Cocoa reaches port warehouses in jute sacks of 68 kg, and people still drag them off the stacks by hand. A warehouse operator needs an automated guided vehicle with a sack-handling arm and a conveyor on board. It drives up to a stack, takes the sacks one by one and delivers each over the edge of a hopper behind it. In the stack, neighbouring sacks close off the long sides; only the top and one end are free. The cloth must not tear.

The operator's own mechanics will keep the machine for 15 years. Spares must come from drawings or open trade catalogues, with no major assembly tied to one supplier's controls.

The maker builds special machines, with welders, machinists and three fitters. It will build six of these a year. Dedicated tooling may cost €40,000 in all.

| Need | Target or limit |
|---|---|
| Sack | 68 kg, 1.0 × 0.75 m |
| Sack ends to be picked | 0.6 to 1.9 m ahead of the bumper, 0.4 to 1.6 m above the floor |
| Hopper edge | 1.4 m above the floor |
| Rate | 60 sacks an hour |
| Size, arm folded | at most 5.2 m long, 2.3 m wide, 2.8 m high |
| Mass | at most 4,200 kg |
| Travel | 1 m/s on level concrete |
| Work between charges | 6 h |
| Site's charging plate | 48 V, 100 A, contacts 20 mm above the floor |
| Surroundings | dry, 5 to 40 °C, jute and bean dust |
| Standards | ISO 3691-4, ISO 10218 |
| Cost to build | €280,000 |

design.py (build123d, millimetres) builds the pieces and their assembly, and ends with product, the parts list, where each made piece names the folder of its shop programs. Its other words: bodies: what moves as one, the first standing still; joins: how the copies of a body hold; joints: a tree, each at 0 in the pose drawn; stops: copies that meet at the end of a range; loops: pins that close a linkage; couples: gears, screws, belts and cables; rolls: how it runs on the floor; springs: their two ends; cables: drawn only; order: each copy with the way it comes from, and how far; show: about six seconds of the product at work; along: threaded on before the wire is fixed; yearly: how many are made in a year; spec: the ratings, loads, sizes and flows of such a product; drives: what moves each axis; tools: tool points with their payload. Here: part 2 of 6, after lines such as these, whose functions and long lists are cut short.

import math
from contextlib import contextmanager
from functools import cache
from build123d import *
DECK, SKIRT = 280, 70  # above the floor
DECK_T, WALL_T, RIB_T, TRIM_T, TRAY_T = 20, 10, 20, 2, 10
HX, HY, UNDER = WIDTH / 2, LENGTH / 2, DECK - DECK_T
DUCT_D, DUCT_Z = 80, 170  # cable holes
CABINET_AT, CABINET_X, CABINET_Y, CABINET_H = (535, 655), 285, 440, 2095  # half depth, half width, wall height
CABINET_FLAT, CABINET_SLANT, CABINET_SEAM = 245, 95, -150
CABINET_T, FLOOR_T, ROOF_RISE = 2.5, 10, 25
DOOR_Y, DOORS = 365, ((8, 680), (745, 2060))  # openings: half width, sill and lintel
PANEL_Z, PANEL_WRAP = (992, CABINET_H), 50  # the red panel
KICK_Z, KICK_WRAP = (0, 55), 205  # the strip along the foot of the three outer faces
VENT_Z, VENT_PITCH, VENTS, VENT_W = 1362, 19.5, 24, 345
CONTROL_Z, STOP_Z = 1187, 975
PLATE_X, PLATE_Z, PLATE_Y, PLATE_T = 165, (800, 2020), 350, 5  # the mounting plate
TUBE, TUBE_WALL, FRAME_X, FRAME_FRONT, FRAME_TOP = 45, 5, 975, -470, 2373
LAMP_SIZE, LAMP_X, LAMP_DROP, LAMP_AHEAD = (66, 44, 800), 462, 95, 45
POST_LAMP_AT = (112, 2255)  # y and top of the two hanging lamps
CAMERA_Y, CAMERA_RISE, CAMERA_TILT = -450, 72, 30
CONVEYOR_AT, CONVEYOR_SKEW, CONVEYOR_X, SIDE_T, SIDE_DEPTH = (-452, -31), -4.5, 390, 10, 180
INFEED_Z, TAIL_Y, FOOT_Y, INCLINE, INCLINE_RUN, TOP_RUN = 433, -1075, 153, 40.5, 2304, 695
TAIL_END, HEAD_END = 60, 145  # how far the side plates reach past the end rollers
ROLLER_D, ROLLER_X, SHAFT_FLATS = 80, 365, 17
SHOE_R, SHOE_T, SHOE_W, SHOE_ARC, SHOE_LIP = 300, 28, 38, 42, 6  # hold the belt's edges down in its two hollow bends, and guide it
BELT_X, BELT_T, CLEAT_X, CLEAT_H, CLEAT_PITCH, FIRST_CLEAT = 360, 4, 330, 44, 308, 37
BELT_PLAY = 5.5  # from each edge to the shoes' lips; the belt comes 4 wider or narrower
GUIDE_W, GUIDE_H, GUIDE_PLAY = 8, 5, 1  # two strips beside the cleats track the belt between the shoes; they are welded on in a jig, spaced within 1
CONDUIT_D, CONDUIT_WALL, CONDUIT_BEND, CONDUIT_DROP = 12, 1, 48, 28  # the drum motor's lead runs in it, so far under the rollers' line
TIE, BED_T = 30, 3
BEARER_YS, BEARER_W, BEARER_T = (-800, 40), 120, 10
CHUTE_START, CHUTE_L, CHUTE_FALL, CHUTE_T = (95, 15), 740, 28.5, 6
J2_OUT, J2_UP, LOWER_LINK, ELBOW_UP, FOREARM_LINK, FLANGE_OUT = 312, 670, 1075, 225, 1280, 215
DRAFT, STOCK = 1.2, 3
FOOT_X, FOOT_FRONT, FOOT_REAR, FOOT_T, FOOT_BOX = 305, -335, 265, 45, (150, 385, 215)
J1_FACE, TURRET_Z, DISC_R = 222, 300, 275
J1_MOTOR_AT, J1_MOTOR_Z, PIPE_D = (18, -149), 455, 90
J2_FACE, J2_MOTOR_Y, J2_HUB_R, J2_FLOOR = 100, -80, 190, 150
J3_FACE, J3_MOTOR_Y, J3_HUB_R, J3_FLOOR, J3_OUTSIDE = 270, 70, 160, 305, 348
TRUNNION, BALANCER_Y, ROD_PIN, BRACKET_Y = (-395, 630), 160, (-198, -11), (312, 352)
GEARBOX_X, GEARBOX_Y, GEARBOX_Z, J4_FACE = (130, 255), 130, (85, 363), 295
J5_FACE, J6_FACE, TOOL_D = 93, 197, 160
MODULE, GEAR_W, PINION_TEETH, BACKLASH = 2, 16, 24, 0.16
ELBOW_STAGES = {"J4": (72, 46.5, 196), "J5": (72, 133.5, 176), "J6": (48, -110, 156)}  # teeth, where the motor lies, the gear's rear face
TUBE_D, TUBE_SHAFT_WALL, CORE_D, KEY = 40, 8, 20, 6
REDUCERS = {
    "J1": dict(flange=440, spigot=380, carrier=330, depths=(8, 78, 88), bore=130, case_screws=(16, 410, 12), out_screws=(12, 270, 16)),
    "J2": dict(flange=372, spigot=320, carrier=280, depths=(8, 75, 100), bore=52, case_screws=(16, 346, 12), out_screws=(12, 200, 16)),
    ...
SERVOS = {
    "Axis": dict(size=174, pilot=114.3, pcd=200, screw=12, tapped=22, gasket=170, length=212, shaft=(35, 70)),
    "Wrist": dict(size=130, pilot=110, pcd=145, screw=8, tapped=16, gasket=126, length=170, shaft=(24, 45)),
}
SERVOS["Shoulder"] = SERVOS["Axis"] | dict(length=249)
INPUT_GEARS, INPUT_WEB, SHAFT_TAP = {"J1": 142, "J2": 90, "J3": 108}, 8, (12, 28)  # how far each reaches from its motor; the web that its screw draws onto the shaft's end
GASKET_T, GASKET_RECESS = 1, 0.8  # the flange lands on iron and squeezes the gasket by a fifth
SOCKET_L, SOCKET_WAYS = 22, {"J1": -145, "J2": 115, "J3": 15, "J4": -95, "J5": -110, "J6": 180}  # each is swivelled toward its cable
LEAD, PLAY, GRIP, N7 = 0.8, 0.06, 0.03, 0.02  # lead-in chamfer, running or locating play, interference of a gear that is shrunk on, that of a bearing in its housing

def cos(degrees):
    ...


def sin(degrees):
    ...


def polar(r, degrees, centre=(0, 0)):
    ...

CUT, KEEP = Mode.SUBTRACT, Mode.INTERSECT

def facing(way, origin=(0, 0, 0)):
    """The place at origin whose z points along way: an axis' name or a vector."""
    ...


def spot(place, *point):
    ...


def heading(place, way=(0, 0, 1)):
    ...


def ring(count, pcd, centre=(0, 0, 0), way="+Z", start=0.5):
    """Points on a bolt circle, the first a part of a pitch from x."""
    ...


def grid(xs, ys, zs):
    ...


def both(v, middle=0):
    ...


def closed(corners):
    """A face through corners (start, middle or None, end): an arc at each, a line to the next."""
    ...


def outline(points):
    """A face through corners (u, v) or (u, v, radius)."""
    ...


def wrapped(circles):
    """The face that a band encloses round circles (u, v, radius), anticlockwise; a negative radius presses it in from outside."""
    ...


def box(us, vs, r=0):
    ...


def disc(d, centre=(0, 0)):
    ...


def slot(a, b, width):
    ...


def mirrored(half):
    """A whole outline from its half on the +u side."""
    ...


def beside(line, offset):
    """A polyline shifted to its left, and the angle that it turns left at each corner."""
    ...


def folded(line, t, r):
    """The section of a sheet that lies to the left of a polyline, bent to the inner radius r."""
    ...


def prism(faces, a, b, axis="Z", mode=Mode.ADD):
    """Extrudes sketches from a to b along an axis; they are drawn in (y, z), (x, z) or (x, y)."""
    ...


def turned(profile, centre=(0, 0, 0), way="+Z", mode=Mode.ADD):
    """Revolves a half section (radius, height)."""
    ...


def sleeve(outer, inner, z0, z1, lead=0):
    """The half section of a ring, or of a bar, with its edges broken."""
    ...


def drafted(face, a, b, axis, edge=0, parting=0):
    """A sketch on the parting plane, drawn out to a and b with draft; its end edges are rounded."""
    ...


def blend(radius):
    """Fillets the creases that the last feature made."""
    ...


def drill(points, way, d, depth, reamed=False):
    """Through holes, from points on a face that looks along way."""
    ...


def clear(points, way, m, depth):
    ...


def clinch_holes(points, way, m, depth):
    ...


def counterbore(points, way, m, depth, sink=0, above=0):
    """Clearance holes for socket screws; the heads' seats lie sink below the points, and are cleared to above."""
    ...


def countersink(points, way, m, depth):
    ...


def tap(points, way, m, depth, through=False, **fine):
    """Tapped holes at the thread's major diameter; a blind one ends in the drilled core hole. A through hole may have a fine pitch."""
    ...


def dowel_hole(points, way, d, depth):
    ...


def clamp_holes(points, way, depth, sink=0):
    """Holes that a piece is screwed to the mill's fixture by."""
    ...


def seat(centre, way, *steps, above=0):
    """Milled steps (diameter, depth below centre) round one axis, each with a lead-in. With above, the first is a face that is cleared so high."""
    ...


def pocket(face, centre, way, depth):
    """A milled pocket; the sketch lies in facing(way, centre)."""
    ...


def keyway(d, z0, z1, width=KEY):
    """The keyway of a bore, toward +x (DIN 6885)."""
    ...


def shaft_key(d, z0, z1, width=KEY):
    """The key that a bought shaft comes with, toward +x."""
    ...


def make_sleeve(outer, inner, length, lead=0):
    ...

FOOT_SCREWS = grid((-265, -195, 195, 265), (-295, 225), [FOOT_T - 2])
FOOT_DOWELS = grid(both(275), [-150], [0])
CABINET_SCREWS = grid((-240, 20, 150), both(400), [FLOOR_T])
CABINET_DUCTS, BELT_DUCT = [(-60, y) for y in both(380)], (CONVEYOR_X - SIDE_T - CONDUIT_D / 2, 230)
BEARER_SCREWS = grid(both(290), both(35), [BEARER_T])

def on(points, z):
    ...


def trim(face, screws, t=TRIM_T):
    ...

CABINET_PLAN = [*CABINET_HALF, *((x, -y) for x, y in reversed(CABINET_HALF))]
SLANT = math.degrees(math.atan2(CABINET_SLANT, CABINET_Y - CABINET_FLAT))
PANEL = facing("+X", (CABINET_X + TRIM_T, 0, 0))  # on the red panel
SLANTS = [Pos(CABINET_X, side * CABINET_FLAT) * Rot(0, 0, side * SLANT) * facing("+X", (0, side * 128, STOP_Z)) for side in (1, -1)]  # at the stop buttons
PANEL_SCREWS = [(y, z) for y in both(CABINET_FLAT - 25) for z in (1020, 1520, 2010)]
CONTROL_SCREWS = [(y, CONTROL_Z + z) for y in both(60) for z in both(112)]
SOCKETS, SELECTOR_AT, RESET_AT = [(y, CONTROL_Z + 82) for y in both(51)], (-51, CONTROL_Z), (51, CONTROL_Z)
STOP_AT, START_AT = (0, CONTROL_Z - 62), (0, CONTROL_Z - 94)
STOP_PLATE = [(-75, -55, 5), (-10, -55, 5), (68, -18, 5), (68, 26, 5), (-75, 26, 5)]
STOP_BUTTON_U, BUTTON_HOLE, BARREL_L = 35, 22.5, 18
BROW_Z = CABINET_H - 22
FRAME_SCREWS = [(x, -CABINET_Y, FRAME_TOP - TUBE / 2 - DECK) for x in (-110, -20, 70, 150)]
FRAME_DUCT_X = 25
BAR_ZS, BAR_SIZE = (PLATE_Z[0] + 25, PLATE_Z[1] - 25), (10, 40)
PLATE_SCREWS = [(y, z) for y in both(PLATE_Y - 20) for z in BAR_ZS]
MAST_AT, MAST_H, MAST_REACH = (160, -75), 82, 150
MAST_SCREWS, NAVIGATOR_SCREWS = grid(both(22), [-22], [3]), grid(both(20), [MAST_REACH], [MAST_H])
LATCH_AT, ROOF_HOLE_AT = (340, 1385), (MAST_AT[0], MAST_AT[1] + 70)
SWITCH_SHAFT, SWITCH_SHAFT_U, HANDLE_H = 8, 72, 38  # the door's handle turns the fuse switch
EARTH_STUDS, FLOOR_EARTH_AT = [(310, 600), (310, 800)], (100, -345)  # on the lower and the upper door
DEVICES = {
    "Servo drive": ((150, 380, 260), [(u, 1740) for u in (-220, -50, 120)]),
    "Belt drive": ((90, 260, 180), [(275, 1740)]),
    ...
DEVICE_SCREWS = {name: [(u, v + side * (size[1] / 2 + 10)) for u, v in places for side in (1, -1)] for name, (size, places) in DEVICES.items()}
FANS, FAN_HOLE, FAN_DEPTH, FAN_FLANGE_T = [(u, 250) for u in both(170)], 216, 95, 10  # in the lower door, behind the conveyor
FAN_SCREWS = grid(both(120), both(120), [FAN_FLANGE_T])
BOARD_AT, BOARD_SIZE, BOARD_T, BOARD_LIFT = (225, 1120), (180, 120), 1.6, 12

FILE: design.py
BOARD_SCREWS = grid(both(BOARD_SIZE[0] / 2 - 6) + both(26), both(BOARD_SIZE[1] / 2 - 6), [BOARD_T])
INVERTER_AT, INVERTER_SIZE, INVERTER_PLUG_X = (20, 0), (380, 560, 560), -120
INVERTER_SCREWS = grid(both(150), both(INVERTER_SIZE[1] / 2 + 15), [8])


def door_screws(sill, lintel):
    return [(y, z) for y in both(DOOR_Y + 15) for z in (sill + 40, (sill + lintel) / 2, lintel - 40)]


def make_outer_shell():
    with BuildPart() as shell:
        prism(folded([(CABINET_SEAM, -CABINET_Y), *CABINET_PLAN[1:5], (CABINET_SEAM, CABINET_Y)], CABINET_T, 4), 0, CABINET_H)
        prism([box(both(185), (VENT_Z - 15, VENT_Z + VENTS * VENT_PITCH), 10), box(both(85), both(120, CONTROL_Z), 15), disc(16, (0, BROW_Z))], CABINET_X - 5, CABINET_X, "X", CUT)
        clinch_holes([(CABINET_X, y, z) for y, z in PANEL_SCREWS], "+X", 5, CABINET_T)
        for place, side in zip(SLANTS, (1, -1)):
            drill([spot(place, side * STOP_BUTTON_U, 0, 0)], heading(place), BUTTON_HOLE, CABINET_T)
        clear(FRAME_SCREWS, "-Y", 8, CABINET_T)
        drill([(FRAME_DUCT_X, *FRAME_SCREWS[0][1:])], "-Y", 24, CABINET_T)
    return shell.part


def make_inner_shell():
    with BuildPart() as shell:
        prism(folded([(CABINET_SEAM, CABINET_Y), CABINET_PLAN[5], CABINET_PLAN[0], (CABINET_SEAM, -CABINET_Y)], CABINET_T, 4), 0, CABINET_H)
        prism([box(both(DOOR_Y), zs, 5) for zs in DOORS], -CABINET_X, 5 - CABINET_X, "X", CUT)
        clinch_holes([(-CABINET_X, y, z) for zs in DOORS for y, z in door_screws(*zs)], "-X", 5, CABINET_T)
    return shell.part


def plan(inset, r=0):
    """The cabinet's corners, drawn in."""
    return [(*p, r) for p in beside([CABINET_PLAN[-1], *CABINET_PLAN, CABINET_PLAN[0]], inset)[0][1:-1]]


def make_cabinet_floor():
    with BuildPart() as floor:
        prism(outline(plan(CABINET_T, 5)), 0, FLOOR_T)
        prism([disc(DUCT_D, p) for p in CABINET_DUCTS], 0, FLOOR_T, mode=CUT)
        clear(CABINET_SCREWS, "+Z", 12, FLOOR_T)
        tap(on([spot(Pos(*INVERTER_AT), *p) for p in INVERTER_SCREWS], FLOOR_T), "+Z", 8, FLOOR_T, True)
        tap([(*FLOOR_EARTH_AT, FLOOR_T)], "+Z", 5, FLOOR_T, True)
    return floor.part


def make_roof():
    """A flat top with a flange folded down 45 degrees to each wall."""
    r, t, relief = 4, CABINET_T, 1.5
    back = (r + t) * math.tan(math.pi / 8)
    drop = ROOF_RISE - t * sin(45)
    corners, turns = plan(drop + back), beside([CABINET_PLAN[-1], *CABINET_PLAN, CABINET_PLAN[0]], 0)[1][1:-1]
    with BuildPart() as roof:
        prism(outline(corners), -t, 0)
        for a, b, turn_a, turn_b in zip(corners, corners[1:] + corners[:1], turns, turns[1:] + turns[:1]):
            length, way = math.dist(a[:2], b[:2]) - 2 * relief, (Vector(*b[:2]) - Vector(*a[:2])).normalized()
            edge = Plane(Vector(*a[:2]) + way * relief, x_dir=(way.Y, -way.X, 0), z_dir=-way)
            extrude(edge * folded([(back + drop, -drop), (back, 0), (0, 0)], t, r), amount=length, dir=way)
            slope = edge * Pos(back, 0) * Rot(0, 0, -45) * Rot(-90, 0, 0)
            start, end = back + 2 * t, drop / sin(45)
            wide = [(end - start) * cos(45) * math.tan(math.radians(turn / 2)) for turn in (turn_a, turn_b)]
            extrude(slope * outline([(start, 0), (end, -wide[0]), (end, length + wide[1]), (start, length)]), amount=-t, dir=heading(slope))  # the flanges meet at the corners
        clinch_holes(on([spot(Pos(*MAST_AT), *p) for p in MAST_SCREWS], 0), "+Z", 5, t)
        prism(disc(LEAD_HOLE, ROOF_HOLE_AT), -t, 0, mode=CUT)
    return roof.part


def make_door(upper=True):
    sill, lintel = DOORS[upper]
    with BuildPart() as door:
        trim(box(both(DOOR_Y + 28), (sill - 6, lintel + 15), 6), door_screws(sill, lintel))
        prism(disc(5, EARTH_STUDS[upper]), 0, TRIM_T, mode=CUT)
        if upper:
            prism(disc(BUTTON_HOLE, (-LATCH_AT[0], LATCH_AT[1])), 0, TRIM_T, mode=CUT)
        else:
            prism([box(both(FAN_HOLE / 2, u), both(FAN_HOLE / 2, v), 4) for u, v in FANS], 0, TRIM_T, mode=CUT)
            clinch_holes([(u + x, v + y, TRIM_T) for u, v in FANS for x, y, _ in FAN_SCREWS], "+Z", 5, TRIM_T)
    return door.part


def make_handle_base():
    return revolved([(8.05, -BARREL_L), (11, -BARREL_L), (11, 0), (15, 0), (15, 8), (8.05, 10), (8.05, 6.1), (10.05, 6.1), (10.05, 1.9), (8.05, 1.9)])


def make_switch_shaft():
    d = DEVICES["Fuse switch"][0][2]
    with BuildPart() as shaft:
        prism(disc(SWITCH_SHAFT + 2), d - 20, d - 15)
        prism(disc(SWITCH_SHAFT), d - 15, d + 0.1)
        prism(box(both(SWITCH_SHAFT / 2), both(SWITCH_SHAFT / 2)), d + 0.1, PLATE_X - PLATE_T + CABINET_X + TRIM_T + HANDLE_H)
    return shaft.part


def make_door_handle():
    with BuildPart() as handle:
        prism(disc(16), -BARREL_L, 26)
        prism(disc(20), 2, 6)
        prism(slot((0, 0), (0, -65), 18), 26, HANDLE_H)
        prism(box(both(SWITCH_SHAFT / 2 + 0.1), both(SWITCH_SHAFT / 2 + 0.1)), -BARREL_L, HANDLE_H, mode=CUT)
    return handle.part


def round_the_front(wrap):
    """The section of a sheet that lies on the cabinet's outer face and reaches so far along both slants."""
    corner = (CABINET_X + TRIM_T, CABINET_FLAT + TRIM_T * math.tan(math.radians(SLANT / 2)))
    half = [polar(wrap, 90 + SLANT, corner), corner]
    return folded([*((x, -y) for x, y in half), *reversed(half)], TRIM_T, 4 + CABINET_T)


def make_kick_strip():
    with BuildPart() as strip:
        prism(round_the_front(KICK_WRAP), *KICK_Z)
    return strip.part


def make_red_panel():
    widths = [VENT_W - 24 * max(0, 6 - k) for k in range(VENTS)]
    with BuildPart() as panel:
        prism(round_the_front(PANEL_WRAP), *PANEL_Z)
        vents = [slot((4 - w / 2, VENT_Z + k * VENT_PITCH), (w / 2 - 4, VENT_Z + k * VENT_PITCH), 8) for k, w in enumerate(widths)]
        prism([*vents, box(both(82), both(100, CONTROL_Z), 10), disc(16, (0, BROW_Z))], CABINET_X - 1, CABINET_X + TRIM_T, "X", CUT)
        prism(box(both(20), (CONTROL_Z - 114, CONTROL_Z), 10), CABINET_X - 1, CABINET_X + TRIM_T, "X", CUT)
        clear([spot(PANEL, *p) for p in PANEL_SCREWS], "+X", 5, TRIM_T)
        clinch_holes([spot(PANEL, *p) for p in CONTROL_SCREWS], "+X", 3, TRIM_T)
    return panel.part


def make_control_plate():
    with BuildPart() as plate:
        prism(outline(mirrored([(68, CONTROL_Z - 134, 8), (105, CONTROL_Z - 62, 8), (105, CONTROL_Z + 108, 8), (68, CONTROL_Z + 134, 8)])), 0, TRIM_T)
        prism([disc(BUTTON_HOLE, p) for p in (*SOCKETS, SELECTOR_AT, RESET_AT, STOP_AT, START_AT)], 0, TRIM_T, mode=CUT)
        clear(on(CONTROL_SCREWS, TRIM_T), "+Z", 3, TRIM_T)
    return plate.part


def make_stop_plate():
    with BuildPart() as plate:
        prism(outline(STOP_PLATE), 0, TRIM_T)
        prism(disc(BUTTON_HOLE, (STOP_BUTTON_U, 0)), 0, TRIM_T, mode=CUT)
    return plate.part


@cache
def make_button(kind):
    """A device for a 22.5 hole; its contact block screws on from behind."""
    with BuildPart() as button:
        turned([(0, -BARREL_L), (11, -BARREL_L), (11, 0), (14.5, 0), (14.5, 6), (0, 6)])
        if kind == "stop":
            turned([(0, 6), (10, 6), (10, 18), (20, 20), (20, 30, 6), (0, 33)])
        elif kind == "socket":
            prism(box(both(22), both(21), 5), 0, 20)
        elif kind == "selector":
            prism(box(both(24), both(12), 3), 0, 18)
        else:
            turned([(0, 6), (12, 6), (12, 12, 2), (0, 12)])
    return button.part


def make_contact_block():
    with BuildPart() as block:
        turned([(0, -36), (14, -36), (14, 0), (11, 0), (11, -BARREL_L), (0, -BARREL_L)])
    return block.part


def make_brow():
    with BuildPart() as brow:
        prism(outline(mirrored([(85, -22, 60), (205, -2, 10), (232, 22)])), 0, 8)
        prism(box(both(85), both(10), 4), 0, 8, mode=CUT)
    return brow.part


def make_display():
    with BuildPart() as display:
        prism(box(both(84.8), both(9.8), 4), 0, 8)
    return display.part


def make_tag():
    with BuildPart() as tag:
        prism(box(both(20), both(7), 4), 0, 6)
    return tag.part


def make_plate_bar():
    with BuildPart() as bar:
        prism(box(both(CABINET_Y - CABINET_T), both(BAR_SIZE[1] / 2)), -BAR_SIZE[0], 0)
        tap([(y, 0, 0) for y in both(PLATE_Y - 20)], "+Z", 8, BAR_SIZE[0], True)
    return bar.part


def make_frame_bar():  # backs the wall where the light frame is screwed on
    with BuildPart() as bar:
        prism(box((-130, 170), both(BAR_SIZE[1] / 2)), -BAR_SIZE[0], 0)
        tap([(x, 0, 0) for x, _, _ in FRAME_SCREWS], "+Z", 8, BAR_SIZE[0], True)
        drill([(FRAME_DUCT_X, 0, 0)], "+Z", 24, BAR_SIZE[0])
    return bar.part


def make_mounting_plate():
    with BuildPart() as plate:
        prism(box(both(PLATE_Y), PLATE_Z, 6), 0, PLATE_T)
        clear(on(PLATE_SCREWS, PLATE_T), "+Z", 8, PLATE_T)
        tap(on(sum(DEVICE_SCREWS.values(), []), PLATE_T), "+Z", 5, PLATE_T, True)
        tap([(BOARD_AT[0] + x, BOARD_AT[1] + y, PLATE_T) for x, y, _ in BOARD_SCREWS], "+Z", 3, PLATE_T, True)
    return plate.part


def make_device(name):
    w, h, d = DEVICES[name][0]
    with BuildPart() as device:
        prism(box(both(w / 2), both(h / 2), 3), 0, d)
        prism(box(both(w / 2 - 10), both(h / 2 + 20), 4), 0, 3)
        prism([box(both(w / 6, u), both(12, -h / 2 + 20)) for u in both(w / 4)], d, d + 12)  # plugs
        if name == "Fuse switch":
            for bore, top in ((SWITCH_SHAFT + 2.1, d - 14.9), (SWITCH_SHAFT + 0.1, d)):
                prism(disc(bore, (-SWITCH_SHAFT_U, 0)), d - 20.1, top, mode=CUT)
        clear([(0, v, 3) for v in both(h / 2 + 10)], "+Z", 5, 3)
    return device.part


def make_fan():  # a filter fan: louvres and mat outside the door, the fan inside
    half = FAN_HOLE / 2 - 1
    with BuildPart() as fan:
        prism(box(both(130), both(130), 8), 0, FAN_FLANGE_T)
        prism(box(both(half), both(half), 5), -FAN_DEPTH, 0)
        prism(disc(190), -FAN_DEPTH, 4, mode=CUT)
        prism([box(both(95), both(4, y)) for y in range(-90, 91, 12)], 4, FAN_FLANGE_T, mode=CUT)  # louvres
        prism(disc(70), -FAN_DEPTH, -30)
        prism([box(both(96), both(1, y)) for y in range(-88, 89, 8)], -FAN_DEPTH, 2 - FAN_DEPTH)  # finger guard
        clear(FAN_SCREWS, "+Z", 5, FAN_FLANGE_T)
    return fan.part


def make_inverter():
    x, y, z = INVERTER_SIZE
    with BuildPart() as inverter:
        prism(box(both(x / 2), both(y / 2), 8), 0, z)
        prism(box(both(x / 2 - 20), both(y / 2 + 28), 6), 0, 8)
        prism([box(both(30, INVERTER_PLUG_X), both(30, at)) for at in both(180)], z, z + 20)  # plugs
        clear(INVERTER_SCREWS, "+Z", 8, 8)
    return inverter.part


def make_earth_lug():
    with BuildPart() as lug:
        prism(wrapped([(0, 0, 5.5), (12, 0, 3)]), 0, 1)
        prism(disc(6, (0, 3.5)), 10, 22, "X")
        prism(disc(5.3), 0, 1, mode=CUT)
    return lug.part


def make_relay_board():
    with BuildPart() as board:
        prism(box(both(BOARD_SIZE[0] / 2), both(BOARD_SIZE[1] / 2)), 0, BOARD_T)
        drill(BOARD_SCREWS, "+Z", 3.2, BOARD_T)
    return board.part


def make_mast():
    with BuildPart() as mast:
        prism(folded([(-45, 0), (0, 0), (75, MAST_H - 3), (MAST_REACH + 45, MAST_H - 3)], 3, 3), -38, 38, "X")
        clear(MAST_SCREWS, "+Z", 5, 3)
        clear(NAVIGATOR_SCREWS, "+Z", 5, 3)
    return mast.part


def make_navigator():
    with BuildPart() as scanner:
        turned([(0, 0), (40, 0), (40, -26), (36, -28), (31, -66, 5), (0, -68)])
        tap([(x, 0, 0) for x, _, _ in NAVIGATOR_SCREWS], "+Z", 5, 10)
    return scanner.part


# ------------------------------------------------------------------ light frame
FRAME = Pos(0, CABINET_AT[1] - CABINET_Y - TUBE / 2, FRAME_TOP - TUBE / 2)  # the middle of the cross tube
FRAME_ARM_L = FRAME.position.Y - FRAME_FRONT
BRACKET_T, BRACKET_W, BRACKET_FOOT = 4, 36, 26
LAMP_ENDS = [(side * LAMP_X + end * LAMP_SIZE[2] / 2, end) for side in (1, -1) for end in (1, -1)]  # x, and the way that end looks
LAMP_SCREW_XS = [x + end * BRACKET_FOOT for x, end in LAMP_ENDS]
CAMERA_W, CAMERA_SCREW_YS = 56, (45, 75)
POST_Y, CAMERA_BACK = POST_LAMP_AT[0] - FRAME.position.Y, CAMERA_Y - FRAME.position.Y
LEAD_HOLE, CAMERA_HOLE_X, ARM_HOLE_YS = 12, 50, (POST_Y + 45, CAMERA_BACK + 115)
POST_D, POST_WALL, POST_L = 22, 6, FRAME_TOP - TUBE - POST_LAMP_AT[1]
SLEEVE_D, WASHER_T = 12, 1.6  # sleeves keep the through screws from crushing the tubes


def square_tube(a, b, axis):
    prism(box(both(TUBE / 2), both(TUBE / 2), TUBE_WALL + 1), a, b, axis)
    prism(box(both(TUBE / 2 - TUBE_WALL), both(TUBE / 2 - TUBE_WALL), 1), a, b, axis, CUT)


def make_cross_tube():
    half = TUBE / 2
    with BuildPart() as tube:
        square_tube(-FRAME_X - half, FRAME_X + half, "X")
        prism(outline(mirrored([(FRAME_X - TUBE, -TUBE), (FRAME_X + TUBE, TUBE)])), -half, half, mode=KEEP)  # mitres
        drill([(CABINET_AT[0] + x, -half, 0) for x, _, _ in FRAME_SCREWS], "-Y", SLEEVE_D + 0.5, TUBE)
        drill([(CABINET_AT[0] + FRAME_DUCT_X, half, 0)], "+Y", 24, TUBE_WALL)
        tap([(x, 0, -half) for x in LAMP_SCREW_XS], "-Z", 5, TUBE_WALL, True)
        tap([(x, -half, 0) for x in LAMP_SCREW_XS], "-Y", 5, TUBE_WALL, True)
        tap([(x, 0, half) for x in both(12)], "+Z", 5, TUBE_WALL, True)
        drill([(x, 0, -half) for x in both(LAMP_X)], "-Z", LEAD_HOLE, TUBE_WALL)
        drill([(x, -half, 0) for x in both(LAMP_X)], "-Y", LEAD_HOLE, TUBE_WALL)
        drill([(CAMERA_HOLE_X, 0, half)], "+Z", LEAD_HOLE, TUBE_WALL)
    return tube.part


def make_frame_arm():
    """Drawn as the left one; turned over, it is the right one."""
    half = TUBE / 2
    with BuildPart() as tube:
        square_tube(-FRAME_ARM_L, half, "Y")
        prism(outline([(-TUBE, -TUBE), (TUBE, TUBE), (TUBE, -FRAME_ARM_L), (-TUBE, -FRAME_ARM_L)]), -half, half, mode=KEEP)  # mitre
        drill([(0, POST_Y, half)], "+Z", SLEEVE_D + 0.5, TUBE)
        drill([(0, y, half) for y in ARM_HOLE_YS], "+Z", LEAD_HOLE, TUBE)
        for way, z in (("+Z", half), ("-Z", -half)):
            tap([(0, CAMERA_BACK + y, z) for y in CAMERA_SCREW_YS], way, 5, TUBE_WALL, True)
    return tube.part


def make_tube_plug():
    with BuildPart() as plug:
        prism(box(both(TUBE / 2), both(TUBE / 2), TUBE_WALL + 1), 0, 4)
        prism(box(both(TUBE / 2 - TUBE_WALL), both(TUBE / 2 - TUBE_WALL), 1), -15, 0)
    return plug.part


def make_grommet():
    with BuildPart() as grommet:
        turned([(3, -TUBE_WALL - 1), (LEAD_HOLE / 2 - 1, -TUBE_WALL - 1), (LEAD_HOLE / 2, -TUBE_WALL), (LEAD_HOLE / 2, 0), (9, 0), (8, 2), (3, 2)])
    return grommet.part


def make_lamp_bracket(reach):
    """The leg lies on the lamp's end, at x = 0; the foot on the tube, at z = 0."""
    with BuildPart() as bracket:
        prism(folded([(BRACKET_FOOT + 12, 0), (0, 0), (0, -reach - 18)], BRACKET_T, 4), -BRACKET_W / 2, BRACKET_W / 2, "Y")
        clear([(BRACKET_FOOT, 0, 0)], "+Z", 5, BRACKET_T)
        clear([(0, 0, -reach)], "-X", 8, BRACKET_T)
    return bracket.part


def make_lamp():
    """Along z; it shines toward -y."""
    w, d, length = LAMP_SIZE
    fins = [box(both(3, x), (d / 2 - 8, d / 2)) for x in (-20, -9, 9, 20)]
    with BuildPart() as lamp:
        prism(outline(mirrored([(w / 2, -d / 2, 3), (w / 2, d / 2 - 10), (w / 2 - 8, d / 2)])), -length / 2, length / 2)
        prism([*fins, box(both(w / 2 - 5), (-d / 2, 4 - d / 2))], 6 - length / 2, length / 2 - 6, mode=CUT)
        for way, z in (("+Z", length / 2), ("-Z", -length / 2)):
            tap([(0, 0, z)], way, 8, 24)
    return lamp.part


def make_lamp_lens():
    w, d, length = LAMP_SIZE
    with BuildPart() as lens:
        prism(box(both(w / 2 - 5), (-d / 2, 4 - d / 2)), 6 - length / 2, length / 2 - 6)
    return lens.part


def make_lamp_post():
    with BuildPart() as post:
        turned(sleeve(POST_D, POST_D - 2 * POST_WALL, 0, POST_L))
    return post.part


def make_camera_foot():
    with BuildPart() as foot:
        prism(box(both(CAMERA_W / 2), (-75, 95)), 0, 3)
        clear([(0, y, 3) for y in CAMERA_SCREW_YS] + [(x, CAMERA_SCREW_YS[0] + 15, 3) for x in both(12)], "+Z", 5, 3)
    return foot.part


def make_camera_cheek():
    with BuildPart() as cheek:
        prism(outline([(-75, 0), (25, 0), (25, 30), (45, 60, 10), (8, 122, 14), (-75, 60, 14)]), 0, 3)
        clear([(0, CAMERA_RISE, 3)], "+Z", 8, 3)
    return cheek.part


def make_camera():
    """It looks toward -y."""
    with BuildPart() as camera:
        prism(box((-45, 50), (-24, 42), 6), -CAMERA_W / 2, CAMERA_W / 2, "X")
        turned([(0, 45), (20, 45), (20, 62), (23, 64), (23, 88), (19, 88), (17, 84), (0, 84)], (0, 0, 14), "-Y")
        for way, x in (("+X", CAMERA_W / 2), ("-X", -CAMERA_W / 2)):
            tap([(x, 0, 0)], way, 8, 14)
    return camera.part


# ------------------------------------------------------------------ conveyor (its side is drawn in y and z)
CREST = polar(INCLINE_RUN, INCLINE, (FOOT_Y, INFEED_Z))
ROLLERS = [(TAIL_Y, INFEED_Z), (FOOT_Y, INFEED_Z), CREST, (CREST[0] + TOP_RUN, CREST[1])]  # tail, foot, crest, head
RUNS = [(a, math.degrees(math.atan2(b[1] - a[1], b[0] - a[0])), math.dist(a, b)) for a, b in zip(ROLLERS, ROLLERS[1:])]  # start, slope, length
INSIDE_X = CONVEYOR_X - SIDE_T
SHOE_OUT = ROLLER_D / 2 + BELT_T + SHOE_R
SHOES = [Pos(*beside(ROLLERS, side * SHOE_OUT)[0][k]) * Rot(0, 0, INCLINE / 2 - 90 * side) * Pos(SHOE_R, 0) for side, k in ((1, 1), (-1, 2))]  # in the side's plane, on the belt
SHOE_CENTRE = (-SHOE_R, 0)
SHOE_SCREWS = [polar(SHOE_R - SHOE_T / 2, a, SHOE_CENTRE) for a in both(13)]
SHOE_SIDE_SCREWS = [spot(shoe, *p)[:2] for shoe in SHOES for p in SHOE_SCREWS]
BED_GAP, TIE_COUNTS = 70, (3, 5, 2)
BEARER_EAR_SCREWS = [(y, 375) for y in both(35)]
CHUTE = Pos(0, ROLLERS[3][0] + CHUTE_START[0], ROLLERS[3][1] + CHUTE_START[1]) * Rot(-CHUTE_FALL, 0, 0)
CHUTE_SCREWS, CHUTE_BAR_Y = [(-42, -52), (9, -24)], 18
TAKE_UP, BLOCK_AT, BLOCK_SCREWS = (-30, 40), (TAIL_Y + 95, INFEED_Z), both(16)  # the tail roller's travel, and the blocks that its screws push against
TAKE_UP_X, TAKE_UP_L = INSIDE_X - 7, 130


def along(run, s, up=0):
    """The place s along a run of the conveyor."""
    start, slope, _ = RUNS[run]
    return Pos(0, *start) * Rot(slope, 0, 0) * Pos(0, s, up)


TIES = [along(k, 150 + n * (RUNS[k][2] - 300) / (count - 1), ROLLER_D / 2 - BED_T - TIE / 2) for k, count in enumerate(TIE_COUNTS) for n in range(count)]
SIDE_SCREWS = [spot(t, 0, 0, 0)[1:] for t in TIES] + [(at + y, z) for at in BEARER_YS for y, z in BEARER_EAR_SCREWS] + ROLLERS[1:3]
SMALL_SIDE_SCREWS = [spot(CHUTE, 0, *p)[1:] for p in CHUTE_SCREWS] + SHOE_SIDE_SCREWS
TAKE_UP_SCREWS = [(BLOCK_AT[0], BLOCK_AT[1] + z) for z in BLOCK_SCREWS]
# From inside the deck's hole, up past the return run, and between the two runs to the drum motor
CONDUIT_PATH = [(*BELT_DUCT, UNDER + 2), (*BELT_DUCT, INFEED_Z - CONDUIT_DROP / cos(INCLINE) + (BELT_DUCT[1] - FOOT_Y) * sin(INCLINE) / cos(INCLINE))]
CONDUIT_PATH += [(BELT_DUCT[0], *beside(ROLLERS, -CONDUIT_DROP)[0][2]), (BELT_DUCT[0], ROLLERS[3][0] - 60, CREST[1] - CONDUIT_DROP)]
SADDLES = [along(run, s, -CONDUIT_DROP) * Plane((INSIDE_X, 0, 0), (0, 0, 1), (-1, 0, 0)).location for run, row in ((1, range(200, 2200, 480)), (2, (200, 600))) for s in row]
SADDLE_T, SADDLE_SCREW_X = 1.2, 16


def make_conveyor_side(hand=1):
    """The left plate, with its outer face at x = 0; hand -1 is the right one."""
    line = [(TAIL_Y - TAIL_END, INFEED_Z), *ROLLERS[1:3], (ROLLERS[3][0] + HEAD_END, CREST[1])]
    edges = [[(*p, r) for p, r in zip(beside(line, side * SIDE_DEPTH / 2)[0], (65, 60, 60, 65))] for side in (1, -1)]
    out = "+X" if hand > 0 else "-X"
    with BuildPart() as side:
        prism(outline(edges[0] + edges[1][::-1]), *sorted((0, -hand * SIDE_T)), "X")
        for (y, z), (back, ahead) in ((ROLLERS[0], TAKE_UP), (ROLLERS[3], (0, 0))):  # the flats of the tail shaft slide here; those of the drum motor pass its torque
            prism(box((y + back - 12.7, y + ahead + 12.7), both(SHAFT_FLATS / 2 + 0.1, z), 2), -SIDE_T, SIDE_T, "X", CUT)
        for points, m in ((SIDE_SCREWS, 10), (SMALL_SIDE_SCREWS, 8), (TAKE_UP_SCREWS, 6)):
            countersink([(0, *p) for p in points], out, m, SIDE_T)
        if hand > 0:
            tap([(-SIDE_T, *spot(saddle, SADDLE_SCREW_X, 0, 0)[1:]) for saddle in SADDLES], "-X", 5, SIDE_T, True)
    return side.part


def bent_tube(corners, radius, d, wall):
    with BuildLine(mode=Mode.PRIVATE) as path:
        FilletPolyline(*corners, radius=radius)
    with BuildPart() as tube:
        with BuildSketch(Plane(corners[0], z_dir=Vector(corners[1]) - Vector(corners[0]))):
            Circle(d / 2)
            Circle(d / 2 - wall, mode=CUT)
        sweep(path=path.line)
    return tube.part


def make_conduit():
    return bent_tube(CONDUIT_PATH, CONDUIT_BEND, CONDUIT_D, CONDUIT_WALL)


def make_conduit_bush():  # keeps the lead off the tube's edge
    bore = CONDUIT_D / 2 - CONDUIT_WALL
    return revolved([(bore - 0.8, -6), (bore - 0.3, -6), (bore, -5), (bore, 0), (CONDUIT_D / 2, 0), (CONDUIT_D / 2, 2), (bore - 0.8, 2, 1)])


def make_saddle():  # the conduit lies along y, on z = 0
    r = CONDUIT_D / 2
    with BuildPart() as saddle:
        prism([disc(CONDUIT_D + 2 * SADDLE_T, (0, r)), box((0, r + SADDLE_T), (0, r)), box((0, SADDLE_SCREW_X + 7), (0, SADDLE_T))], -6, 6, "Y")
        prism([disc(CONDUIT_D, (0, r)), box((-2 * r, r), (-r, r))], -6, 6, "Y", CUT)
        clear([(SADDLE_SCREW_X, 0, SADDLE_T)], "+Z", 5, SADDLE_T)
    return saddle.part


def make_tie():
    with BuildPart() as tie:
        prism(box(both(TIE / 2), both(TIE / 2)), -INSIDE_X, INSIDE_X, "X")
        tap([(INSIDE_X, 0, 0)], "+X", 10, 24)
        tap([(-INSIDE_X, 0, 0)], "-X", 10, 24)
    return tie.part


def make_bed(run):
    a, b = BED_GAP + 30 * (run == 0), RUNS[run][2] - BED_GAP
    with BuildPart() as bed:
        prism(folded([(b, -10), (b - 28, 0), (a + 28, 0), (a, -10)], BED_T, 5), -ROLLER_X, ROLLER_X, "X")
    return bed.part


def make_bearer():
    top = BEARER_EAR_SCREWS[0][1] - DECK
    with BuildPart() as bearer:
        prism(folded([(-INSIDE_X, top + 22), (-INSIDE_X, 0), (INSIDE_X, 0), (INSIDE_X, top + 22)], BEARER_T, 20), -BEARER_W / 2, BEARER_W / 2, "Y")
        clear(BEARER_SCREWS, "+Z", 12, BEARER_T)
        for way, x in (("+X", INSIDE_X), ("-X", -INSIDE_X)):
            tap([(x, y, top) for y, _ in BEARER_EAR_SCREWS], way, 10, BEARER_T, True)
    return bearer.part


def make_chute():
    with BuildPart() as chute:
        prism(box(both(INSIDE_X), (0, CHUTE_L), 8), -CHUTE_T, 0)
    return chute.part


def make_chute_bar():  # takes the sack's moment across to the ears
    with BuildPart() as bar:
        prism(box((CHUTE_BAR_Y, CHUTE_BAR_Y + TIE), (-CHUTE_T - TIE, -CHUTE_T)), SIDE_T - INSIDE_X, INSIDE_X - SIDE_T, "X")
    return bar.part


def make_chute_ear():  # it reaches forward past the cleats
    end = CHUTE_BAR_Y + TIE + 5
    with BuildPart() as ear:
        prism(outline([(-58, -68, 10), (-25, -68, 10), (end, -CHUTE_T - TIE - 6, 5), (end, -CHUTE_T), (0, -CHUTE_T), (-58, -36, 10)]), 0, SIDE_T)
        tap(on(CHUTE_SCREWS, SIDE_T), "+Z", 8, SIDE_T, True)
    return ear.part


def make_roller():
    """The shell of a roller or of the drum motor, with its bearing heads."""
    r = ROLLER_D / 2
    with BuildPart() as shell:
        turned([(12.55, ROLLER_X), (r, ROLLER_X), (r, 0), (r - 4, 0), (r - 4, ROLLER_X - 25), (12.55, ROLLER_X - 25)])
        mirror(about=Plane.XY)
    return shell.part


def make_roller_shaft(kind="plain"):
    """The dead shaft. The tail's and the drum motor's end in flats; the motor's carries stator, gearing and brake."""
    r = 35 if kind == "motor" else 16
    with BuildPart() as shaft:
        turned([(0, INSIDE_X), (12.5, INSIDE_X), (12.5, ROLLER_X - 25.1), (16, ROLLER_X - 25.1), *([(16, 250), (r, 250)] * (kind == "motor")), (r, 0), (0, 0)])
        if kind == "plain":
            tap([(0, 0, INSIDE_X)], "+Z", 10, 24)
        else:
            prism(disc(25), INSIDE_X, CONVEYOR_X)
            prism([box(both(13), both(3, y)) for y in both(SHAFT_FLATS / 2 + 3)], INSIDE_X, CONVEYOR_X, mode=CUT)
        if kind == "tail":
            tap([(-12.5, 0, TAKE_UP_X)], "-X", 8, 25, True)
        mirror(about=Plane.XY)
    return shaft.part


def shoe_sector(inner, outer, arc):
    return closed([tuple(Vector(polar(r, a, SHOE_CENTRE)) for a in angles) for r, angles in ((outer, (-arc / 2, 0, arc / 2)), (inner, (arc / 2, 0, -arc / 2)))])


def make_shoe():  # z = 0 lies on the side plate; the belt runs in the rebate, and the round ends let the sack run on
    inner, outer = SHOE_R - SHOE_T, SHOE_R + SHOE_LIP
    with BuildPart() as shoe:
        prism(shoe_sector(inner, outer, SHOE_ARC), 0, SHOE_W)
        prism([disc(outer - inner, polar((inner + outer) / 2, a, SHOE_CENTRE)) for a in both(SHOE_ARC / 2)], 0, SHOE_W)
        pocket(Face(shoe_sector(SHOE_R + 12, outer + 20, SHOE_ARC + 10).outer_wire().offset_2d(12)), (0, 0, SHOE_W), "+Z", SHOE_W - (INSIDE_X - BELT_X - BELT_PLAY))
        tap(on(SHOE_SCREWS, 0), "-Z", 8, 25)
    return shoe.part


def make_jack_block():
    with BuildPart() as block:
        prism(box(both(10), both(26)), 0, 15)
        tap([(0, z, 0) for z in BLOCK_SCREWS], "-Z", 6, 15, True)
    return block.part


def belt_face(r):
    """All that lies within r of the rollers' line, rounded over the rollers and under the shoes."""
    line = [(TAIL_Y - r, INFEED_Z), *ROLLERS[1:3], (ROLLERS[3][0] + r, CREST[1])]
    pressed = SHOE_OUT - r
    top, bottom = (beside(line, side * r)[0] for side in (1, -1))
    return outline([(*p, k) for p, k in zip(top + bottom[::-1], (r, pressed, r, r, r, pressed, r, r))])


def make_belt():
    r = ROLLER_D / 2 + BELT_T
    carrying = [(1, FIRST_CLEAT + k * CLEAT_PITCH) for k in range(8)] + [(0, RUNS[0][2] - 271 - k * CLEAT_PITCH) for k in range(3)] + [(2, 170 + k * CLEAT_PITCH) for k in range(2)]
    returning = [(1, INCLINE_RUN - 125 - k * CLEAT_PITCH) for k in range(8)] + [(0, RUNS[0][2] - 250 - k * CLEAT_PITCH) for k in range(4)] + [(2, 150 + k * CLEAT_PITCH) for k in range(2)]
    tangent = SHOE_OUT * math.tan(math.radians(INCLINE / 2))
    in_bend = along(1, tangent, SHOE_OUT) * Rot(math.degrees((FIRST_CLEAT - tangent) / SHOE_R), 0, 0) * Pos(0, 0, -SHOE_OUT)
    cleats = [outline([spot(in_bend if s == FIRST_CLEAT else along(run, s), 0, y, side * z)[1:] for y, z in mirrored([(6, r - 1), (3, r + CLEAT_H)])]) for side, row in ((1, carrying), (-1, returning)) for run, s in row]
    flank = INSIDE_X - SHOE_W - GUIDE_PLAY
    with BuildPart() as belt:
        prism(belt_face(r), -BELT_X, BELT_X, "X")
        for x in both(flank - GUIDE_W / 2):
            prism(belt_face(r + GUIDE_H), *both(GUIDE_W / 2, x), "X")
        prism(belt_face(r - BELT_T), -BELT_X, BELT_X, "X", CUT)
        prism(cleats, -CLEAT_X, CLEAT_X, "X")
    return belt.part


SACK_Y, SACK_L = -560, 980


def make_sack():
    """A filled pillow that lies on the cleats, its left seam the higher; z = 10 is its underside."""
    sections = []
    for f, full in ((-1, 0.05), (-0.85, 0.36), (-0.5, 0.8), (0, 1), (0.5, 0.8), (0.85, 0.36), (1, 0.05)):
        y, seam = f * SACK_L / 2, lambda x: 62 + 12 * f + (0.1 - 0.03 * f) * x
        right, left = Vector(-372, y, seam(-372)), Vector(372, y, seam(372))
        top = [Vector(x, y, seam(x) + full * h) for x, h in ((-270, 92), (0, 195), (270, 88))]
        belly = [Vector(x, y, seam(x) * (1 - full * h)) for x, h in ((250, 0.8), (0, 0.97), (-250, 0.8))]
        sections.append(Wire([Edge.make_spline([right, *top, left]), Edge.make_spline([left, *belly, right])]))
    with BuildPart() as sack:
        add(Solid.make_loft(sections))
        prism(box(both(400), both(SACK_L)), 10, 400, mode=KEEP)
    return sack.part


# ------------------------------------------------------------------ servo motors and reducers (bought); z = 0 is the face that is screwed on
def servo_screws(name, place=Location(), z=0):
    return [spot(place, *p) for p in ring(4, SERVOS[name]["pcd"], (0, 0, z))]


def octagon(size, corner, r=0):
    h = size / 2
    return outline(mirrored([(h - corner, -h, r), (h, corner - h, r), (h, h - corner, r), (h - corner, h, r)]))


def make_servo_case(name):
    """Flange, stator and end shields."""
    s = SERVOS[name]
    size, length, journal = s["size"], s["length"], s["shaft"][0] / 2 + 3.05
    with BuildPart() as case:
        prism(octagon(size, 0.04 * size), -16, 0)
        prism(octagon(size - 2, 0.28 * size, 6), -length, -16)
        prism(disc(s["pilot"] - PLAY), 0, 4)
        turned([(0, 4), (journal, 4), (journal, -24), (0.27 * size, -24), (0.27 * size, 58 - length), (journal, 58 - length), (journal, 42 - length), (0.38 * size, 42 - length), (0.38 * size, -length), (0, -length)], mode=CUT)
        clear(servo_screws(name), "+Z", s["screw"], 16)
    return case.part

def make_servo_rotor(name):
    """Shaft with its key, magnet stack and brake disc."""
    s = SERVOS[name]
    (d, out), length, stack = s["shaft"], s["length"], 0.27 * s["size"] - 1
    with BuildPart() as rotor:
        turned([(0, out), (d / 2 - 1, out), (d / 2, out - 1), (d / 2, 8), (d / 2 + 3, 8), (d / 2 + 3, -24.1), (stack, -24.1), (stack, 58.1 - length), (d / 2 + 3, 58.1 - length), (d / 2 + 3, 40 - length), (stack + 8, 40 - length), (stack + 8, 34 - length), (8, 34 - length), (8, -length - 12), (0, -length - 12)])
        shaft_key(d, 12, out - 4, 10 if d > 30 else 8)
        if name != "Wrist":
            tap([(0, 0, out)], "+Z", *SHAFT_TAP)  # DIN 332 DS
    return rotor.part


def make_servo_brake(name):
    s = SERVOS[name]
    return make_sleeve(0.76 * s["size"], 24, 33.7)


def make_servo_encoder(name):
    s = SERVOS[name]
    with BuildPart() as cap:
        prism(octagon(s["size"] - 2, 0.28 * s["size"], 6), -8, 0)
        turned([(0, -8), (0.33 * s["size"], -8), (0.31 * s["size"], -28, 5), (0, -28)])
        prism(disc(16.2), -13, 0, mode=CUT)
    return cap.part


def make_motor_socket():  # a keyed hybrid socket that swivels round the cap; z points away from it
    with BuildPart() as socket:
        turned([(0, 0), (10, 0), (10, SOCKET_L), (8, SOCKET_L), (8, SOCKET_L - 8), (0, SOCKET_L - 8)])
        prism(box((6, 9), both(1)), SOCKET_L - 8, SOCKET_L)
    return socket.part


def make_gasket(name):
    return make_sleeve(SERVOS[name]["gasket"], SERVOS[name]["pilot"], GASKET_T)


def case_screws(name, place=Location(), z=None):
    """The screws of a reducer's case; without z, on the face that they go into."""
    r = REDUCERS[name]
    return [spot(place, *p) for p in ring(*r["case_screws"][:2], (0, 0, -r["depths"][1] if z is None else z))]


def out_screws(name, place=Location(), z=0):
    return [spot(place, *p) for p in ring(*REDUCERS[name]["out_screws"][:2], (0, 0, z))]


def case_screw(name):
    """Thread, length, and how far the screw stands out of the case."""
    (front, back, _), m = REDUCERS[name]["depths"], REDUCERS[name]["case_screws"][2]
    held = back - front - m - 2
    length = 5 * math.ceil((held + 1.55 * m) / 5)
    return m, length, length - held


def reducer_seat(name, place, way, above, through=0):
    """The face, spigot bore and tapped holes that take a reducer's case."""
    r, (m, _, engaged) = REDUCERS[name], case_screw(name)
    _, back, whole = r["depths"]
    seat(spot(place, 0, 0, -back), way, (above[0], 0), (r["spigot"], whole - back + 1), above=above[1])
    tap(case_screws(name, place), way, m, through or engaged + 3, bool(through))


def servo_seat(name, place, way, *inner):
    s = SERVOS[name]
    pocket(disc(s["gasket"] + 1), spot(place, 0, 0, 0), way, GASKET_RECESS)
    seat(spot(place, 0, 0, GASKET_RECESS), way, (s["pilot"], 5), *inner)
    tap(servo_screws(name, place), way, s["screw"], s["tapped"])


def motor_clamp_holes(place, wall):
    """Under the gasket of an axis motor, which shuts them."""
    clamp_holes([spot(place, *p) for p in ring(8, 146, (0, 0, -STOCK - 1), start=0)], "-Y", wall + STOCK + 2, 12)


def make_reducer_case(name):
    """The pin ring with the outer races of the main bearings."""
    r = REDUCERS[name]
    (front, back, whole), inside, m = r["depths"], r["carrier"] / 2 + 0.1, r["case_screws"][2]
    with BuildPart() as case:
        turned([(inside + 6, -front), (r["flange"] / 2 - 1, -front), (r["flange"] / 2, -front - 1), (r["flange"] / 2, -back), ((r["spigot"] - PLAY) / 2, -back), ((r["spigot"] - PLAY) / 2, -whole), (inside, -whole), (inside, 20 - whole), (inside - 8, 20 - whole), (inside - 8, -26), (inside, -26), (inside, -front - 8), (inside + 6, -front - 8)])
        if name == "Wrist":  # a cover over the crank gears, which carries the input shaft
            turned([(inside, -whole), (68, -whole), (68, -whole - 13), (12.55, -whole - 13), (12.55, -whole - 10.5), (62, -whole - 10.5), (62, -whole - 1), (inside, -whole - 1)])
        counterbore(case_screws(name, z=-front), "+Z", m, back - front, m + 2)
    return case.part


def make_reducer_seal(name):
    d = REDUCERS[name]["carrier"]
    return make_sleeve(d + 12.2, d - PLAY, 8)


def make_reducer_carrier(name):
    """The output with its cranks and discs; a solid one has its three spur gears on the input side."""
    r = REDUCERS[name]
    whole, rim, bore, m = r["depths"][2], (r["carrier"] - PLAY) / 2, r["bore"] / 2, r["out_screws"][2]
    with BuildPart() as carrier:
        turned([(bore, 0), (rim - 1, 0), (rim, -1), (rim, -25.9), (rim - 8, -25.9), (rim - 8, 19.9 - whole), (rim, 19.9 - whole), (rim, -whole), (bore, -whole)])
        if name == "J4":
            counterbore(out_screws(name, z=-whole), "-Z", m, whole, m + 1)
        else:
            tap(out_screws(name), "+Z", m, 2 * m)
        if name == "Wrist":
            dowel_hole([(*CARRIER_DOWEL, 0)], "+Z", CARRIER_DOWEL_D, 10)
        if name in ("J1", "J4"):
            turned(sleeve(2 * bore + 12, 2 * bore, -40, -30), mode=CUT)  # the bearing of the hollow input
        else:
            gear = (r["spigot"] / 2 - 16 - bore) / 2
            cranks = [polar(bore - 0.5 + gear, 120 * k) for k in range(3)]
            prism([disc(2 * gear, p) for p in cranks], -whole - 9, -whole - 1.5)
            prism([disc(0.6 * gear, p) for p in cranks], -whole - 10, -whole)
    return carrier.part


def make_input_gear(axis):
    """The reducer's pinion: keyed on the motor's shaft, and drawn onto its end by a screw in its nose."""
    (d, out), length = SERVOS["Axis"]["shaft"], INPUT_GEARS[axis]
    b = d / 2 + 0.01
    with BuildPart() as gear:
        turned([(b + LEAD, 9), (25, 9), (25, length - 1), (24, length), (0, length), (0, out), (b, out), (b, 9 + LEAD)])
        keyway(d, 9, out - 2, 10)
        counterbore([(0, 0, length)], "+Z", SHAFT_TAP[0], length - out, length - out - INPUT_WEB)
    return gear.part


def make_centre_gear():
    whole, r = REDUCERS["J1"]["depths"][2], math.hypot(*J1_MOTOR_AT) - 25.3
    with BuildPart() as gear:
        turned([(47, -20), (64.9, -20), (64.9, -30.1), (70.9, -30.1), (70.9, -39.9), (64.9, -39.9), (64.9, -whole - 3), (r, -whole - 3), (r, -whole - 17), (47, -whole - 17)])
    return gear.part


def make_input_sleeve():
    """The hollow input of the J4 reducer, with a needle bearing for the tube shaft."""
    rear = ELBOW_STAGES["J4"][2] - J4_FACE
    with BuildPart() as part:
        turned([(TUBE_D / 2 + 0.05, -10), (35.9, -10), (35.9, -30.1), (41.9, -30.1), (41.9, -39.9), (35.9, -39.9), (35.9, rear + GEAR_W), (30, rear + GEAR_W), (30, rear), (TUBE_D / 2 + 0.05, rear)])
        shaft_key(60, rear, rear + GEAR_W)
        prism(disc(TUBE_D + 0.1), rear, 0, mode=CUT)
    return part.part


# ------------------------------------------------------------------ arm: where its drives sit, link by link
J1_REDUCER, J1_MOTOR = facing("-Z", (0, 0, J1_FACE)), facing("-Z", (*J1_MOTOR_AT, J1_MOTOR_Z))
J2_REDUCER, J2_MOTOR = facing("+Y", (J2_OUT, J2_FACE, J2_UP)), facing("+Y", (J2_OUT, J2_MOTOR_Y, J2_UP))
J2_OUTPUT, J3_OUTPUT = facing("+Y", (0, J2_FACE, 0)), facing("+Y", (0, J3_FACE, LOWER_LINK))
J3_REDUCER, J3_MOTOR = facing("+Y", (0, J3_FACE, 0)), facing("+Y", (0, J3_MOTOR_Y, 0))
J4_REDUCER, J4_OUTPUT = facing("+X", (J4_FACE, 0, ELBOW_UP)), facing("+X", (J4_FACE, 0, 0))
WRIST_MOTORS = {axis: facing("+X", (GEARBOX_X[0], *polar(MODULE * (count + PINION_TEETH) / 2, angle, (0, ELBOW_UP)))) for axis, (count, angle, _) in ELBOW_STAGES.items()}
J5_REDUCER, J6_REDUCER = facing("+Y", (0, J5_FACE, 0)), facing("+X", (J6_FACE, 0, 0))

# ------------------------------------------------------------------ foot
FOOT_COVER_SCREWS = grid(both(132), [FOOT_BOX[1]], (40, 170))
FOOT_RIB_Y, FOOT_RELIEF = (285, 335), 6  # between its corner pads the foot stands clear of the seat
STOP_PIN_AT, PIPE_BORE = (165, -200, TURRET_Z), 80
CABLE_PIPE = sleeve(PIPE_D + 0.09, PIPE_BORE, 0, 175, 1)


def foot_body():
    half, back, top = FOOT_BOX
    with BuildPart() as body:
        add(drafted(outline(mirrored([(FOOT_X - 25, FOOT_FRONT, 8), (FOOT_X, FOOT_FRONT + 25, 8), (FOOT_X, FOOT_REAR - 25, 8), (FOOT_X - 25, FOOT_REAR, 8)])), -STOCK, FOOT_T, "Z", 3, -STOCK))
        turned([(0, 20), (286, 20), (224, 160, 120), (219, J1_FACE + 5 + STOCK), (0, J1_FACE + 5 + STOCK)])
        blend(12)
        add(drafted(box(both(half + 4), (100, back + 30), 14), -STOCK, top, "Z", 8, -STOCK))
        blend(12)
        add(drafted(box(both(half + 34), FOOT_RIB_Y, 6), -STOCK, top - 14, "Z", 4, -STOCK))  # the box's two side ribs
        blend(3)
        prism(box(both(200), (back, back + 40)), -10, 230, mode=CUT)
    return body.part


def foot_cores():
    half, back, top = FOOT_BOX
    with BuildPart() as cores:
        turned([(0, -40), (252, -40), (257, -STOCK), (252, 35), (200, 150, 60), (196, 189, 12), (42, 189), (41, 262), (0, 262)])
        prism(box(both(half - 32), (24, top - 28), 15), 150, back + 25, "Y")
    return cores.part


def foot_prints():
    """Sand that shapes the face for the cover, without draft."""
    half, back, top = FOOT_BOX
    return drafted(box(both(half + 30), (back - 25, back + 60)), -STOCK, top + 25, "Z", parting=-STOCK)


def make_foot():
    r = REDUCERS["J1"]
    with BuildPart() as foot:
        add(foot_body())
        add(foot_cores(), mode=CUT)
        seat((0, 0, 0), "-Z", (1000, 0), above=10)
        for relief in (box(both(165), (270, 20 - FOOT_FRONT), 12), *(box(both(30, x), (-140, 120), 12) for x in both(FOOT_X - 10))):
            pocket(relief, (0, 0, 0), "-Z", FOOT_RELIEF)
        seat((0, 0, J1_FACE + 5), "+Z", (460, 0), (r["carrier"], 5), (PIPE_D, 40), above=10)
        counterbore(out_screws("J1", J1_REDUCER, 30), "-Z", 16, 30, above=4)
        counterbore(FOOT_SCREWS, "+Z", 20, FOOT_T - 2, above=25)
        drill(FOOT_DOWELS, "-Z", 16, FOOT_T, True)
        tap(FOOT_COVER_SCREWS, "+Y", 6, 14)
        clamp_holes(grid(both(285), (-245, -190, 175), [FOOT_T + 1]), "+Z", FOOT_T + 5)
        clamp_holes(ring(6, 356, (0, 0, J1_FACE + 9)), "+Z", 43)
    return foot.part


def make_foot_cover():
    with BuildPart() as cover:
        prism(box(both(144), (12, 205), 10), 0, 3)
        clear([(x, z, 3) for x, _, z in FOOT_COVER_SCREWS], "+Z", 6, 3)
    return cover.part


def make_cell_box():  # keeps the encoders' counts
    with BuildPart() as cells:
        prism(box(both(45), both(40), 6), 0, 70)
    return cells.part


def make_cable_pipe():
    return revolved(CABLE_PIPE)


# ------------------------------------------------------------------ turret; it is parted at y = 0
# The springs turn the outer bracket with 6.7 kN m at the longest reach; five M20 at 150 kN hold 8.8 by friction, and two hardened dowels locate it.
BRACKET_SCREWS, BRACKET_SINK, BRACKET_BEAM_X = grid(range(-265, 0, 65), [BRACKET_Y[0]], [323]), 21, (-292, 35)
BRACKET_DOWELS, BRACKET_DOWEL_D, BRACKET_DOWEL_L = grid((-232.5, -37.5), [BRACKET_Y[0]], [323]), 20, 70
BRACKET_PAD_AT, BRACKET_PAD = (-207, 428), (90, 44, 6)  # two more lie round the outermost screws
TRUNNION_D, TRUNNION_BUSH_D, TRUNNION_BUSH_L, INNER_BRACKET_Y = 40, 48, 35, (-35, 8)
TURRET_PORTS = [((-130, -100, 362), "+Z", 35), ((60, 150, 361), "+Z", 35)]  # J1
TURRET_PORTS += [((x, J2_MOTOR_Y - STOCK, z), "-Y", 39) for x, z in (polar(138, a, (J2_OUT, J2_UP)) for a in (90, -20))]  # J2
